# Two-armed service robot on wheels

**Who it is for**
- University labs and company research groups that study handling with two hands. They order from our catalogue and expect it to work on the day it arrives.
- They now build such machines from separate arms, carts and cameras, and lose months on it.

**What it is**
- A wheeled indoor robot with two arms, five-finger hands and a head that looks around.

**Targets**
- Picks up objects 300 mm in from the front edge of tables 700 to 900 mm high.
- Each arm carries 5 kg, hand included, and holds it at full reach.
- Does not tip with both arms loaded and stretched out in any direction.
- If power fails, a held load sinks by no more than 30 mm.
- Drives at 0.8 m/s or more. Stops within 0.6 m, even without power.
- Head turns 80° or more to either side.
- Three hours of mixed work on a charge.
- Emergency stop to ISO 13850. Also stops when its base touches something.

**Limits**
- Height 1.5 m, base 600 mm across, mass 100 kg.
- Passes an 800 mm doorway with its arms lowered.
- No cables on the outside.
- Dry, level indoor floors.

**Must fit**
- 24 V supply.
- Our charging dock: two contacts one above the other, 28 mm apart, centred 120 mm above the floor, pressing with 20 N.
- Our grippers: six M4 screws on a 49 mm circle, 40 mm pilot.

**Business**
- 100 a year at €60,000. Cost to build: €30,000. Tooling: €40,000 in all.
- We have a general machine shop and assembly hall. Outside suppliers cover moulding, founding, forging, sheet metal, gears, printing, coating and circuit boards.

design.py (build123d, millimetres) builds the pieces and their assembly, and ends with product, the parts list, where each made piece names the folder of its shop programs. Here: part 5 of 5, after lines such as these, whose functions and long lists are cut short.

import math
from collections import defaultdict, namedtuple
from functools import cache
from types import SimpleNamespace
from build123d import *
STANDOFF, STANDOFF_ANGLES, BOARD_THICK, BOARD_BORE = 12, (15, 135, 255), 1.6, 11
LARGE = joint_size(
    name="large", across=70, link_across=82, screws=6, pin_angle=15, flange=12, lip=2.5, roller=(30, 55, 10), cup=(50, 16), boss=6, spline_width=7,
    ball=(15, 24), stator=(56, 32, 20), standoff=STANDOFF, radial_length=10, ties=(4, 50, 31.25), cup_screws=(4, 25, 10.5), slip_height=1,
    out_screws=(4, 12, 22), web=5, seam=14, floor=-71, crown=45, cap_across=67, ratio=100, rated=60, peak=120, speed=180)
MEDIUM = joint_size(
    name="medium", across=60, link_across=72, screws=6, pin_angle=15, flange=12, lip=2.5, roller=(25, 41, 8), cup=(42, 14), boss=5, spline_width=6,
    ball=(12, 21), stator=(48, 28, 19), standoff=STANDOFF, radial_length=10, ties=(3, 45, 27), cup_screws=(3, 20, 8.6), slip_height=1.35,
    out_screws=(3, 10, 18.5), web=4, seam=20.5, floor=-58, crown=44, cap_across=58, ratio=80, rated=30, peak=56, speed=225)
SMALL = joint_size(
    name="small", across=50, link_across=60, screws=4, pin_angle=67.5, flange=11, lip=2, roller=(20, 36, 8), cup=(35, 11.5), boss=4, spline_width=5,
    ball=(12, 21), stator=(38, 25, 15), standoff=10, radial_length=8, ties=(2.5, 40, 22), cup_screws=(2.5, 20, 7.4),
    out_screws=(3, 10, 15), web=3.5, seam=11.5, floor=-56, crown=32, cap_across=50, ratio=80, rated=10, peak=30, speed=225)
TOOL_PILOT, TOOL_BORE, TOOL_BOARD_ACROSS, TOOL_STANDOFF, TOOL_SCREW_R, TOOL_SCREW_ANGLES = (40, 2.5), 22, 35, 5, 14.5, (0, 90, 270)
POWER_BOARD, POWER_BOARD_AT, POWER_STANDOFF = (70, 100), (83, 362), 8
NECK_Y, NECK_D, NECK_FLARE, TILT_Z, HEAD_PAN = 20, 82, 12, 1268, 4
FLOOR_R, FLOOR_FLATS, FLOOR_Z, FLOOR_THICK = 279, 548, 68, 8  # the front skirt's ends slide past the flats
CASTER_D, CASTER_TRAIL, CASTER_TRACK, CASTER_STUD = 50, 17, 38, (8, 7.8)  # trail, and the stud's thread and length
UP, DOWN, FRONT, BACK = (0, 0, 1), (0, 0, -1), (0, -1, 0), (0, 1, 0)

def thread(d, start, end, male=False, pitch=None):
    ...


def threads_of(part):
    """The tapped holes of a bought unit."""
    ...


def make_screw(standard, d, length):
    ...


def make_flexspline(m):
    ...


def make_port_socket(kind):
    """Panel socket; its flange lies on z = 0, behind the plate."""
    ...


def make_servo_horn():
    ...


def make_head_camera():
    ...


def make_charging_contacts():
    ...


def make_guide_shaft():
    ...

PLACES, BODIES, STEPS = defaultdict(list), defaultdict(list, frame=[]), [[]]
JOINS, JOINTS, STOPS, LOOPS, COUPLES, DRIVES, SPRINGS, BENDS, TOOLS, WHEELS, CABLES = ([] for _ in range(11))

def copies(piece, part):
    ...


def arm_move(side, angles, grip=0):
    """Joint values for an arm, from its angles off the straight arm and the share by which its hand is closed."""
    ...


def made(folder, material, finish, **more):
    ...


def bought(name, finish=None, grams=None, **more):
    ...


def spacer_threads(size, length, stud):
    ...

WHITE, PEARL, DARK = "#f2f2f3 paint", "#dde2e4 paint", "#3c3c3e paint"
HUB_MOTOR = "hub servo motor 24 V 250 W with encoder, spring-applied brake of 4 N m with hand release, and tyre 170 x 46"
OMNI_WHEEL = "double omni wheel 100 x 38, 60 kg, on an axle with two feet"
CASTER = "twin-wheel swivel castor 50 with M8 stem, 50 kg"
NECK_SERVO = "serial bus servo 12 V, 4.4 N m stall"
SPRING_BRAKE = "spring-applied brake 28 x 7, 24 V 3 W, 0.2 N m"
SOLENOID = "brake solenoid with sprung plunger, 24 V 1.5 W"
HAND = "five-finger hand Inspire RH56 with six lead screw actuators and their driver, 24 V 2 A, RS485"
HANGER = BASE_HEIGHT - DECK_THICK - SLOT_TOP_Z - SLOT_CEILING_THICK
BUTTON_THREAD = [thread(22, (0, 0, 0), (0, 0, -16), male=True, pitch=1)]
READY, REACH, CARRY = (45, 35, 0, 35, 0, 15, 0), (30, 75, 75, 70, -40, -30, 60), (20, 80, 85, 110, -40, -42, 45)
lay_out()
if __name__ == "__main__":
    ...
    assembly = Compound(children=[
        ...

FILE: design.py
        *copies("Button screw M4x10", make_screw("ISO7380", 4, 10)),  # Button screw M4x10
        *copies("Tapping screw 2.2x6.5", make_screw("TAPPING", 2.2, 6.5)),  # Tapping screw 2.2x6.5
        *copies("Tapping screw 2.2x9.5", make_screw("TAPPING", 2.2, 9.5)),  # Tapping screw 2.2x9.5
        *copies("Tapping screw 2.9x9.5", make_screw("TAPPING", 2.9, 9.5)),  # Tapping screw 2.9x9.5
        *copies("Tapping screw 2.9x13", make_screw("TAPPING", 2.9, 13)),  # Tapping screw 2.9x13
        *copies("Tapping screw 3.5x19", make_screw("TAPPING", 3.5, 19)),  # Tapping screw 3.5x19
    ])

    product = {
        "name": "Dual-arm compound robot",
        "yearly": 100,
        "pieces": {
            "Floor plate": made("floor_plate", "mild steel S235", DARK),
            "Deck": made("deck", "mild steel S235", DARK),
            "Deck post": made("deck_post", "free-cutting steel 11SMnPb30", "zinc steel"),
            "Cover post": made("cover_post", "ABS", "white plastic"),
            "Floor grommet": bought("rubber cable grommet 12 x 8", "black rubber", 1, material="rubber EPDM"),
            "Deck grommet": bought("rubber cable grommet 32 x 6", "black rubber", 2, material="rubber EPDM"),
            "Column grommet": bought("rubber cable grommet 25 x 5", "black rubber", 2, material="rubber EPDM"),
            "Spine grommet": bought("rubber cable grommet 50 x 24 x 4", "black rubber", 3, material="rubber EPDM"),
            "Guide shaft": bought("linear shaft 16 h6 x 88, hardened and ground, tapped M6 at both ends", "steel", 132, threads=threads_of(make_guide_shaft())),
            "Guide bridge": made("guide_bridge", "mild steel S235", "zinc steel"),
            "Wheel spring": made("wheel_spring", "spring steel", "blackened steel"),
            "Bump stop": bought("polyurethane buffer 16 x 48.5, 90 Shore A, 125 N/mm", "red rubber", 12, material="TPU"),
            "Wheel carrier": made("wheel_carrier", "aluminium 6061-T6", "aluminium"),
            "Axle clamp": made("axle_clamp", "mild steel S235", "zinc steel"),
            "Guide bearing": bought("sealed linear ball bearing LM16LUU, 16 x 28 x 70", "steel", 145),
            "Hub motor stator": bought(HUB_MOTOR, "steel", 2300),
            "Hub motor wheel": bought(HUB_MOTOR, "black plastic", 1700),
            "Caster stem": bought(CASTER, "zinc steel", 40, threads=[thread(CASTER_STUD[0], (0, 0, FLOOR_Z), (0, 0, FLOOR_Z + CASTER_STUD[1]), male=True)]),
            "Caster body": bought(CASTER, "grey plastic", 90),
            "Caster wheels": bought(CASTER, "light grey plastic", 70),
            "Helper fork": bought("fixed castor 40 x 12, polyurethane", "zinc steel", 70),
            "Helper wheel": bought("fixed castor 40 x 12, polyurethane", "light grey plastic", 18),
            "Omni wheel axle": bought(OMNI_WHEEL, "zinc steel", 190),
            "Omni wheel": bought(OMNI_WHEEL, "black plastic", 290),
            "Battery": bought("LiFePO4 battery 24 V 32 Ah with protection board, thermistor, plugged outlets fused at 60 A and 10 A, and a charge port behind a diode and a 10 A fuse", "blue plastic", 7200),
            "Battery guard": made("battery_guard", "mild steel S235", "zinc steel"),
            "Lidar shelf": made("lidar_shelf", "mild steel S235", "zinc steel"),
            "Lidar": bought("lidar 10 m, 24 V 4 W, Ethernet", "black plastic", 280),
            "Wheel driver": bought("two-axis hub servo driver 24 V 2 x 15 A, 30 A peak, CAN, with stop input and two brake outputs", "black paint", 520),
            "Navigation computer": bought("fanless navigation computer 24 V 20 W with sensor and light ports", "aluminium", 650),
            "Router": bought("wireless router 24 V 3 W", "black paint", 150),
            "Contactor": bought("sealed DC contactor 24 V 100 A, 600 A on closing, with mirror contact and varistor", "black plastic", 190),
            "Underlight": bought("blue LED ring 24 V 5 W, self-adhesive", "#5560ff plastic", 40),
            "Front skirt": made("front_skirt", "ABS", WHITE),
            "Rear skirt": made("rear_skirt", "ABS", WHITE),
            "Deck rim": made("deck_rim", "ABS", WHITE),
            "Slot floor front": made("slot_floor_front", "ABS", WHITE),
            "Slot floor rear": made("slot_floor_rear", "ABS", WHITE),
            "Slot ceiling front": made("slot_ceiling_front", "ABS", WHITE),
            "Slot ceiling rear": made("slot_ceiling_rear", "ABS", WHITE),
            "Light diffuser right": made("light_diffuser_right", "acrylic", "#4fa850 plastic"),
            "Light diffuser left": made("light_diffuser_left", "acrylic", "#4fa850 plastic"),
            "Light strip": bought("flexible LED channel 24 V 3 W, self-adhesive", "white plastic", 25),
            "Bumper": bought("safety edge switch 12 x 19 with a second lead for a further edge, self-adhesive", "black rubber", 212),
            "Rear bumper": bought("safety edge switch 12 x 19 with 8k2 end resistor, self-adhesive", "black rubber", 173),
            "Sonar pod": bought("ultrasonic range sensor 5 V, RS485", "#a4a4aa plastic", 20),
            "Camera bezel": made("camera_bezel", "PA12", WHITE),
            "Base camera": bought("depth camera 58 x 45 deg, 0.35 to 2 m, USB 5 V 2 W", "black plastic", 45),
            "Charging frame": made("charging_frame", "PA12", "grey plastic"),
            "Charging plate": made("charging_plate", "PA12", WHITE),
            "Charging contacts": bought("two-pole charging contact block 30 V 10 A", "steel", 45, threads=threads_of(make_charging_contacts())),
            "Cover hanger": bought("hexagon spacer M4 x 25, male and female", "zinc steel", 8, threads=spacer_threads(4, HANGER, 8)),
            "Foot plate": made("foot_plate", "mild steel S235", DARK),
            "Column": made("column", "aluminium 6063-T6", "aluminium"),
            "Cap plate": made("cap_plate", "mild steel S235", "zinc steel"),
            "Shoulder block": made("shoulder_block", "aluminium 6061-T6", "aluminium"),
            "Spine plate": made("spine_plate", "aluminium 6061-T6", "aluminium"),
            "Main computer": bought("six-core computer with graphics processor, 8 GB, 19 V 20 W", "dark grey paint", 420),
            "Ethernet switch": bought("five-port Ethernet switch 24 V 3 W", "dark grey paint", 190),
            "Converter": bought("DC-DC converter 24 V to 12-19 V 5 A, potted", "aluminium", 110),
            "Servo adapter": bought("USB to serial bus adapter for servos, passes 12 V 5 A", "black plastic", 25),
            "Speaker": bought("boxed speaker 4 ohm 3 W", "black plastic", 55),
            "Brake chopper": bought("brake chopper with resistor for 24 V drives, on at 31 V, 30 A peak", "aluminium", 160),
            "Safety controller": bought("two-channel safety controller 24 V 3 W for stop button and safety edge, with monitored reset, instant and delayed outputs", "yellow plastic", 180),
            "Power board": made("power_board", "FR4", "green plastic"),
            "Power board standoff": bought("hexagon spacer M3 x 8, male and female", "brass", 1.5, threads=spacer_threads(3, POWER_STANDOFF, 3)),
            "Front shell": made("front_shell", "ABS", WHITE),
            "Rear shell": made("rear_shell", "ABS", WHITE),
            "Rear frame lower": made("rear_frame_lower", "PA12", "black plastic"),
            "Boss rail lower right": made("boss_rail_lower_right", "PA12", "black plastic"),
            "Boss rail lower left": made("boss_rail_lower_left", "PA12", "black plastic"),
            "Rear frame middle": made("rear_frame_middle", "PA12", "black plastic"),
            "Boss rail middle right": made("boss_rail_middle_right", "PA12", "black plastic"),
            "Boss rail middle left": made("boss_rail_middle_left", "PA12", "black plastic"),
            "Rear frame upper": made("rear_frame_upper", "PA12", "black plastic"),
            "Boss rail upper right": made("boss_rail_upper_right", "PA12", "black plastic"),
            "Boss rail upper left": made("boss_rail_upper_left", "PA12", "black plastic"),
            "Microphone mount": made("microphone_mount", "PA12", "black plastic"),
            "Shoulder insert right": made("shoulder_insert_right", "PA12", WHITE),
            "Shoulder insert left": made("shoulder_insert_left", "PA12", WHITE),
            "Port well": made("port_well", "PA12", "grey plastic"),
            "Port plate": made("port_plate", "stainless steel 304", "stainless steel"),
            "Ethernet socket": bought("Ethernet panel socket with lead", "black plastic", 15, threads=threads_of(make_port_socket("Ethernet"))),
            "HDMI socket": bought("HDMI panel socket with lead", "black plastic", 15, threads=threads_of(make_port_socket("HDMI"))),
            "USB socket": bought("USB panel socket with lead", "black plastic", 15, threads=threads_of(make_port_socket("USB"))),
            "Microphone array": bought("linear array of four microphones with amplifier, USB 5 V", "black plastic", 12),
            "Power button": bought("latching push button switch 22 mm, lit, 24 V 3 A", "#c4c4e0 paint", 35, threads=BUTTON_THREAD),
            "Stop button": bought("emergency stop button 22 mm, two break contacts, 24 V 3 A", "#e0201c plastic", 40, threads=BUTTON_THREAD),
            "Button nut": bought("ring nut M22 x 1", "black plastic", 3, threads=[thread(22, (0, 0, 0), (0, 0, -5), pitch=1)]),
            "Button gasket": bought("flat gasket 22 x 28 x 1", "grey rubber", 0.3, material="rubber NBR"),
            "Neck servo case": bought(NECK_SERVO, "black plastic", 60),
            "Neck servo horn": bought(NECK_SERVO, "aluminium", 4, threads=threads_of(make_servo_horn())),
            "Pan bracket": made("pan_bracket", "mild steel S235", "zinc steel"),
            "Tilt bracket": made("tilt_bracket", "mild steel S235", "zinc steel"),
            "Neck cover": made("neck_cover", "PA12", "black paint"),
            "Head front": made("head_front", "PA12", WHITE),
            "Head rear": made("head_rear", "PA12", WHITE),
            "Head camera": bought("depth camera RealSense D435, USB 5 V 3 W", "black plastic", 72, threads=threads_of(make_head_camera())),
            "Arm foot": made("arm_foot", "aluminium 6061-T6", WHITE),
            "Arm controller board": made("arm_controller_board", "FR4", "green plastic"),
            "Shoulder link": made("shoulder_link", "aluminium A356", WHITE),
            "Upper arm link": made("upper_arm_link", "aluminium A356", WHITE),
            "Elbow link": made("elbow_link", "aluminium A356", WHITE),
            "Forearm link": made("forearm_link", "aluminium A356", WHITE),
            "Wrist link": made("wrist_link", "aluminium A356", WHITE),
            "Hand link": made("hand_link", "aluminium A356", WHITE),
            "Output flange large": made("output_flange_large", "aluminium 7075-T6", WHITE),
            "Bearing housing large": made("bearing_housing_large", "aluminium 7075-T6", WHITE),
            "Clamp ring large": made("clamp_ring_large", "aluminium 6061-T6", "aluminium"),
            "Bearing shim large": bought("steel shim washer 45.5 x 55, picked from 0.16 to 0.34 in steps of 0.02", "steel", 1.1),
            "Motor housing large": made("motor_housing_large", "aluminium 6061-T6", "aluminium"),
            "End shield large": made("end_shield_large", "aluminium 7075-T6", "aluminium"),
            "Rotor shaft large": made("rotor_shaft_large", "alloy steel 42CrMo4", "blackened steel"),
            "Wire tube large": made("wire_tube_large", "stainless steel 304", "stainless steel"),
            "Driver board large": made("driver_board_large", "FR4", "green plastic"),
            "Cable plate large": made("cable_plate_large", "PA12", "black plastic"),
            "Joint cap large": made("joint_cap_large", "aluminium 6061-T6", DARK),
            "Seam band large": made("seam_band_large", "rubber EPDM", "black rubber"),
            "Output bearing outer ring large": bought("sealed crossed roller bearing 30 x 55 x 10", "steel", 60),
            "Output bearing inner ring large": bought("sealed crossed roller bearing 30 x 55 x 10", "steel", 50),
            "Circular spline large": bought("strain wave reducer, short cup set, size 20, 100:1", "steel", 85),
            "Flexspline large": bought("strain wave reducer, short cup set, size 20, 100:1", "steel", 45, threads=threads_of(make_flexspline(LARGE))),
            "Wave generator large": bought("strain wave reducer, short cup set, size 20, 100:1", "steel", 55),
            "Stator large": bought("frameless servo motor 56 x 20, 24 V 264 W, 3000 rpm", "copper", 150),
            "Rotor large": bought("frameless servo motor 56 x 20, 24 V 264 W, 3000 rpm", "steel", 45),
            "Output flange medium": made("output_flange_medium", "aluminium 7075-T6", WHITE),
            "Bearing housing medium": made("bearing_housing_medium", "aluminium 7075-T6", WHITE),
            "Clamp ring medium": made("clamp_ring_medium", "aluminium 6061-T6", "aluminium"),
            "Bearing shim medium": bought("steel shim washer 36 x 41, picked from 0.16 to 0.34 in steps of 0.02", "steel", 0.5),
            "Motor housing medium": made("motor_housing_medium", "aluminium 6061-T6", "aluminium"),
            "End shield medium": made("end_shield_medium", "aluminium 7075-T6", "aluminium"),
            "Rotor shaft medium": made("rotor_shaft_medium", "alloy steel 42CrMo4", "blackened steel"),
            "Wire tube medium": made("wire_tube_medium", "stainless steel 304", "stainless steel"),
            "Brake sleeve medium": made("brake_sleeve_medium", "alloy steel 42CrMo4", "blackened steel"),
            "Driver board medium": made("driver_board_medium", "FR4", "green plastic"),
            "Cable plate medium": made("cable_plate_medium", "PA12", "black plastic"),
            "Joint cap medium": made("joint_cap_medium", "aluminium 6061-T6", DARK),
            "Seam band medium": made("seam_band_medium", "rubber EPDM", "black rubber"),
            "Output bearing outer ring medium": bought("sealed crossed roller bearing 25 x 41 x 8", "steel", 27),
            "Output bearing inner ring medium": bought("sealed crossed roller bearing 25 x 41 x 8", "steel", 22),
            "Circular spline medium": bought("strain wave reducer, short cup set, size 17, 80:1", "steel", 55),
            "Flexspline medium": bought("strain wave reducer, short cup set, size 17, 80:1", "steel", 28, threads=threads_of(make_flexspline(MEDIUM))),
            "Wave generator medium": bought("strain wave reducer, short cup set, size 17, 80:1", "steel", 35),
            "Stator medium": bought("frameless servo motor 48 x 19, 24 V 150 W, 3000 rpm", "copper", 110),
            "Rotor medium": bought("frameless servo motor 48 x 19, 24 V 150 W, 3000 rpm", "steel", 30),
            "Output flange small": made("output_flange_small", "aluminium 7075-T6", WHITE),
            "Bearing housing small": made("bearing_housing_small", "aluminium 7075-T6", WHITE),
            "Clamp ring small": made("clamp_ring_small", "aluminium 6061-T6", "aluminium"),
            "Bearing shim small": bought("steel shim washer 31 x 36, picked from 0.16 to 0.34 in steps of 0.02", "steel", 0.4),
            "Motor housing small": made("motor_housing_small", "aluminium 6061-T6", "aluminium"),
            "End shield small": made("end_shield_small", "aluminium 7075-T6", "aluminium"),
            "Rotor shaft small": made("rotor_shaft_small", "alloy steel 42CrMo4", "blackened steel"),
            "Wire tube small": made("wire_tube_small", "stainless steel 304", "stainless steel"),
            "Driver board small": made("driver_board_small", "FR4", "green plastic"),
            "Cable plate small": made("cable_plate_small", "PA12", "black plastic"),
            "Joint cap small": made("joint_cap_small", "aluminium 6061-T6", DARK),
            "Seam band small": made("seam_band_small", "rubber EPDM", "black rubber"),
            "Output bearing outer ring small": bought("sealed crossed roller bearing 20 x 36 x 8", "steel", 22),
            "Output bearing inner ring small": bought("sealed crossed roller bearing 20 x 36 x 8", "steel", 18),
            "Circular spline small": bought("strain wave reducer, short cup set, size 14, 80:1", "steel", 32),
            "Flexspline small": bought("strain wave reducer, short cup set, size 14, 80:1", "steel", 17, threads=threads_of(make_flexspline(SMALL))),
            "Wave generator small": bought("strain wave reducer, short cup set, size 14, 80:1", "steel", 18),
            "Stator small": bought("frameless servo motor 38 x 15, 24 V 63 W, 3000 rpm", "copper", 55),
            "Rotor small": bought("frameless servo motor 38 x 15, 24 V 63 W, 3000 rpm", "steel", 18),
            "Rotor bearing 15 outer ring": bought("BEARING 6802"),
            "Rotor bearing 15 inner ring": bought("BEARING 6802"),
            "Wave washer 24": bought("bearing preload wave washer 20 x 23.7, 1.5 high when free", "blackened steel", 0.3),
            "Rotor bearing 12 outer ring": bought("BEARING 6801"),
            "Rotor bearing 12 inner ring": bought("BEARING 6801"),
            "Wave washer 21": bought("bearing preload wave washer 17 x 20.7, 1.5 high when free", "blackened steel", 0.3),
            "Shaft seal 15": bought("shaft seal 15 x 21 x 3", "black rubber", 1, material="rubber NBR"),
            "Shaft seal 12": bought("shaft seal 12 x 18 x 3", "black rubber", 1, material="rubber NBR"),
            "Tube seal": bought("miniature rotary lip seal 8 x 10 x 2", "black rubber", 0.1, material="rubber FKM"),
            "Cable bush 12": bought("nylon cable bush 6.4 x 9 x 12", "black plastic", 0.4, material="PA6"),
            "Cable bush 11": bought("nylon cable bush 6.4 x 9 x 11", "black plastic", 0.4, material="PA6"),
            "Rotor encoder ring": bought("nonius encoder ring 30 x 11.5, 32 and 31 pole pairs, steel back", "black plastic", 4),
            "Output encoder ring": bought("nonius encoder ring 30 on a hub of 7.5, 32 and 31 pole pairs, steel back", "black plastic", 5),
            "Bus plug": bought("cable plug pair XT30 (2+2), keyed, 15 A, 30 A peak", "yellow plastic", 3),
            "Brake star": made("brake_star", "wear steel 450 HB", "blackened steel"),

            "Brake spring": bought("disc spring washer DIN 2093 C25, 25 x 12.2 x 0.7, 1.6 high when free, 580 N when fitted", "blackened steel", 2),
            "Brake spring medium": bought("disc spring washer DIN 2093 C25, 25 x 12.2 x 0.7, 1.6 high when free, 360 N when fitted", "blackened steel", 2),
            "Brake collar": made("brake_collar", "alloy steel 42CrMo4", "blackened steel"),
            "Circlip": bought("circlip DIN 471 12 x 1", "blackened steel", 0.5, flexible=True),
            "Brake solenoid": bought(SOLENOID, "zinc steel", 5),
            "Brake plunger": bought(SOLENOID, "steel", 1),
            "Spring brake body": bought(SPRING_BRAKE, "blackened steel", 20),
            "Spring brake disc": bought(SPRING_BRAKE, "steel", 5),
            "Board standoff 5": bought("hexagon spacer M2 x 5, male and female", "brass", 0.4, threads=spacer_threads(2, TOOL_STANDOFF, 2.8)),
            "Board standoff 10": bought("hexagon spacer M2 x 10, male and female", "brass", 0.8, threads=spacer_threads(2, SMALL.standoff, 2.8)),
            "Board standoff 12": bought("hexagon spacer M2 x 12, male and female", "brass", 1, threads=spacer_threads(2, STANDOFF, 2.8)),
            "Dowel": bought("ISO2338 3x8"),
            "Shear pin 8": bought("hardened dowel 4 x 8 with a pulling thread", "steel", 0.7),
            "Shear pin 10": bought("hardened dowel 4 x 10 with a pulling thread", "steel", 0.9),
            "Tool flange": made("tool_flange", "aluminium 6061-T6", "aluminium"),
            "Tool board": made("tool_board", "FR4", "green plastic"),
            "Hand adapter": made("hand_adapter", "aluminium 6061-T6", "aluminium"),
            "Wrist band": made("wrist_band", "rubber EPDM", "black rubber"),
            "Palm right": bought(HAND, PEARL, 400),
            "Palm left": bought(HAND, PEARL, 400),
            "Finger root": bought(HAND, PEARL, 11),
            "Finger tip 36": bought(HAND, PEARL, 8),
            "Finger tip 46": bought(HAND, PEARL, 8),
            "Finger tip 49": bought(HAND, PEARL, 8),
            "Finger link": bought(HAND, "steel", 2),
            "Thumb post": bought(HAND, PEARL, 10),
            "Thumb root": bought(HAND, PEARL, 22),
            "Thumb middle": bought(HAND, PEARL, 5),
            "Thumb tip": bought(HAND, PEARL, 6),
            "Thumb link long": bought(HAND, "steel", 2),
            "Thumb link short": bought(HAND, "steel", 1),
            "Cap screw M2x4": bought("ISO4762 M2x4"),
            "Cap screw M2x5": bought("ISO4762 M2x5"),
            "Cap screw M2x6": bought("ISO4762 M2x6"),
            "Cap screw M2.5x8": bought("ISO4762 M2.5x8"),
            "Cap screw M2.5x20": bought("ISO4762 M2.5x20"),
            "Cap screw M2.5x40": bought("ISO4762 M2.5x40"),
            "Cap screw M3x6": bought("ISO4762 M3x6"),
            "Cap screw M3x8": bought("ISO4762 M3x8"),
            "Cap screw M3x10": bought("ISO4762 M3x10"),
            "Cap screw M3x20": bought("ISO4762 M3x20"),
            "Cap screw M3x45": bought("ISO4762 M3x45"),
            "Cap screw M4x10": bought("ISO4762 M4x10"),
            "Cap screw M4x12": bought("ISO4762 M4x12"),
            "Cap screw M4x25": bought("ISO4762 M4x25"),
            "Cap screw M4x50": bought("ISO4762 M4x50"),
            "Cap screw M5x10": bought("ISO4762 M5x10"),
            "Cap screw M5x16": bought("ISO4762 M5x16"),
            "Cap screw M6x16": bought("ISO4762 M6x16"),
            "Cap screw M6x20": bought("ISO4762 M6x20"),
            "Cap screw M8x30": bought("ISO4762 M8x30"),
            "Cap screw M8x100": bought("ISO4762 M8x100"),
            "Countersunk screw M2x5": bought("ISO10642 M2x5", "blackened steel"),
            "Countersunk screw M2.5x8": bought("ISO10642 M2.5x8"),
            "Countersunk screw M2.5x10": bought("ISO10642 M2.5x10"),
            "Countersunk screw M3x12": bought("ISO10642 M3x12"),
            "Countersunk screw M4x12": bought("ISO10642 M4x12"),
            "Countersunk screw M6x16": bought("ISO10642 M6x16"),
            "Countersunk screw M8x30": bought("ISO10642 M8x30"),
            "Button screw M3x6": bought("ISO7380 M3x6"),
            "Button screw M4x10": bought("ISO7380 M4x10"),
            "Tapping screw 2.2x6.5": bought("TAPPING 2.2x6.5", "blackened steel"),
            "Tapping screw 2.2x9.5": bought("TAPPING 2.2x9.5", "blackened steel"),
            "Tapping screw 2.9x9.5": bought("TAPPING 2.9x9.5"),
            "Tapping screw 2.9x13": bought("TAPPING 2.9x13"),
            "Tapping screw 3.5x19": bought("TAPPING 3.5x19", "blackened steel"),
        },
        "bodies": BODIES,
        # Machine screws are set with medium thread locker; those in the joint modules are 12.9. Round glued seats take retaining compound.
        "joins": JOINS,
        "joints": JOINTS,
        "stops": STOPS,
        "loops": LOOPS,
        "couples": COUPLES,
        "springs": SPRINGS,
        "bends": BENDS,
        "drives": DRIVES,
        "tools": TOOLS,
        "rolls": {"along": FRONT, "wheels": WHEELS},
        # Rails
        #   24 V battery, 32 Ah, with a 60 A outlet for the drives and a 10 A one for the logic. It is charged at 8 A through the rear contacts, which its diode keeps dead.
        #   24 V drives, through two contactors in series: wheel driver (2 x 10.5 A rated), and the power board, which feeds the brake chopper,
        #   the 12 V 3 A converter of the neck servos (5 A fuse) and each arm (15 A fuse).
        #   An arm's bus (1.2 mm2 wire, soldered to the boards, and XT30 plugs) bears 15 A, and 30 A for seconds. Its controller shares 360 W among the joints,
        #   which give their peak torque at low speed; the tool board gives the hand 2 A behind a 3 A fuse.
        #   24 V logic, 5 A, 7.5 A fuse, from the power board's main relay: safety controller with the contactors' coils, Ethernet switch,
        #   navigation computer with its sensors and lights (2 A), and the 19 V 1.5 A converter of the main computer.
        #   5 V USB from the computers: head camera, microphones with speaker, servo adapter, base camera, sonar pods. Each arm board steps down its own 5 V or 3.3 V.
        # Loads and inputs
        #   14 joint motors (22, 12 and 8 A peak): three-phase bridge on the joint's own driver board, by three yellow wires that are soldered into it.
        #   14 joint brakes: low-side switch on that board, by two blue wires. 2 wheel brakes: the wheel driver. All set when the drive rail drops.
        #   28 nonius rings: an 18 bit sensor on each face of the driver board. The arm's controller keeps the turn of J7 in FRAM, and the brake holds it while off.
        #   Arm boards: power pair and CAN FD pair through the wire tubes, ended with 120 ohms on controller and tool board. Hands: RS485 from the tool board.
        #   2 hub motors with encoders: wheel driver, one lead each through the axle. Neck servos: one lead up the column from the servo adapter, which joins USB and 12 V.
        #   Lidar, base camera, sonar pods, router: navigation computer, one cable each. Light strips, underlight: the same, two wires each.
        #   Stop button (both contacts) and the two bumpers in series: safety controller. Its yellow lines make wheel driver, arms and computer stop at once; 1 s later it opens both
        #   contactors. It closes them again only on a reset, and if their mirror contacts show that both had opened.
        #   The wheel brakes alone stop 92 kg from 1 m/s in 0.5 m, and hold it on 5 degrees. Power button: the main relay's coil, and its own lamp, which has a third wire to ground. There is no fan.
        "cables": CABLES,
        "order": STEPS[0],
        "show": [
            {"move": arm_move("right", READY), "seconds": 1},
            {"move": {**arm_move("left", READY), "head pan": 30}, "seconds": 1},
            {"move": {"roll": 300, "head pan": -HEAD_PAN, "head tilt": -25}, "seconds": 1.2},
            {"move": {**arm_move("right", REACH), **arm_move("left", REACH)}, "seconds": 1},
            {"move": {**arm_move("right", REACH, 0.6), **arm_move("left", REACH, 0.6)}, "seconds": 0.9},
            {"move": {**arm_move("right", CARRY, 0.6), **arm_move("left", CARRY, 0.6), "head tilt": 5, "roll": 0}, "seconds": 1.4},
        ],
        "spec": {"size": [None, None, 1350], "grams": 92000, "volts": 24},
    }
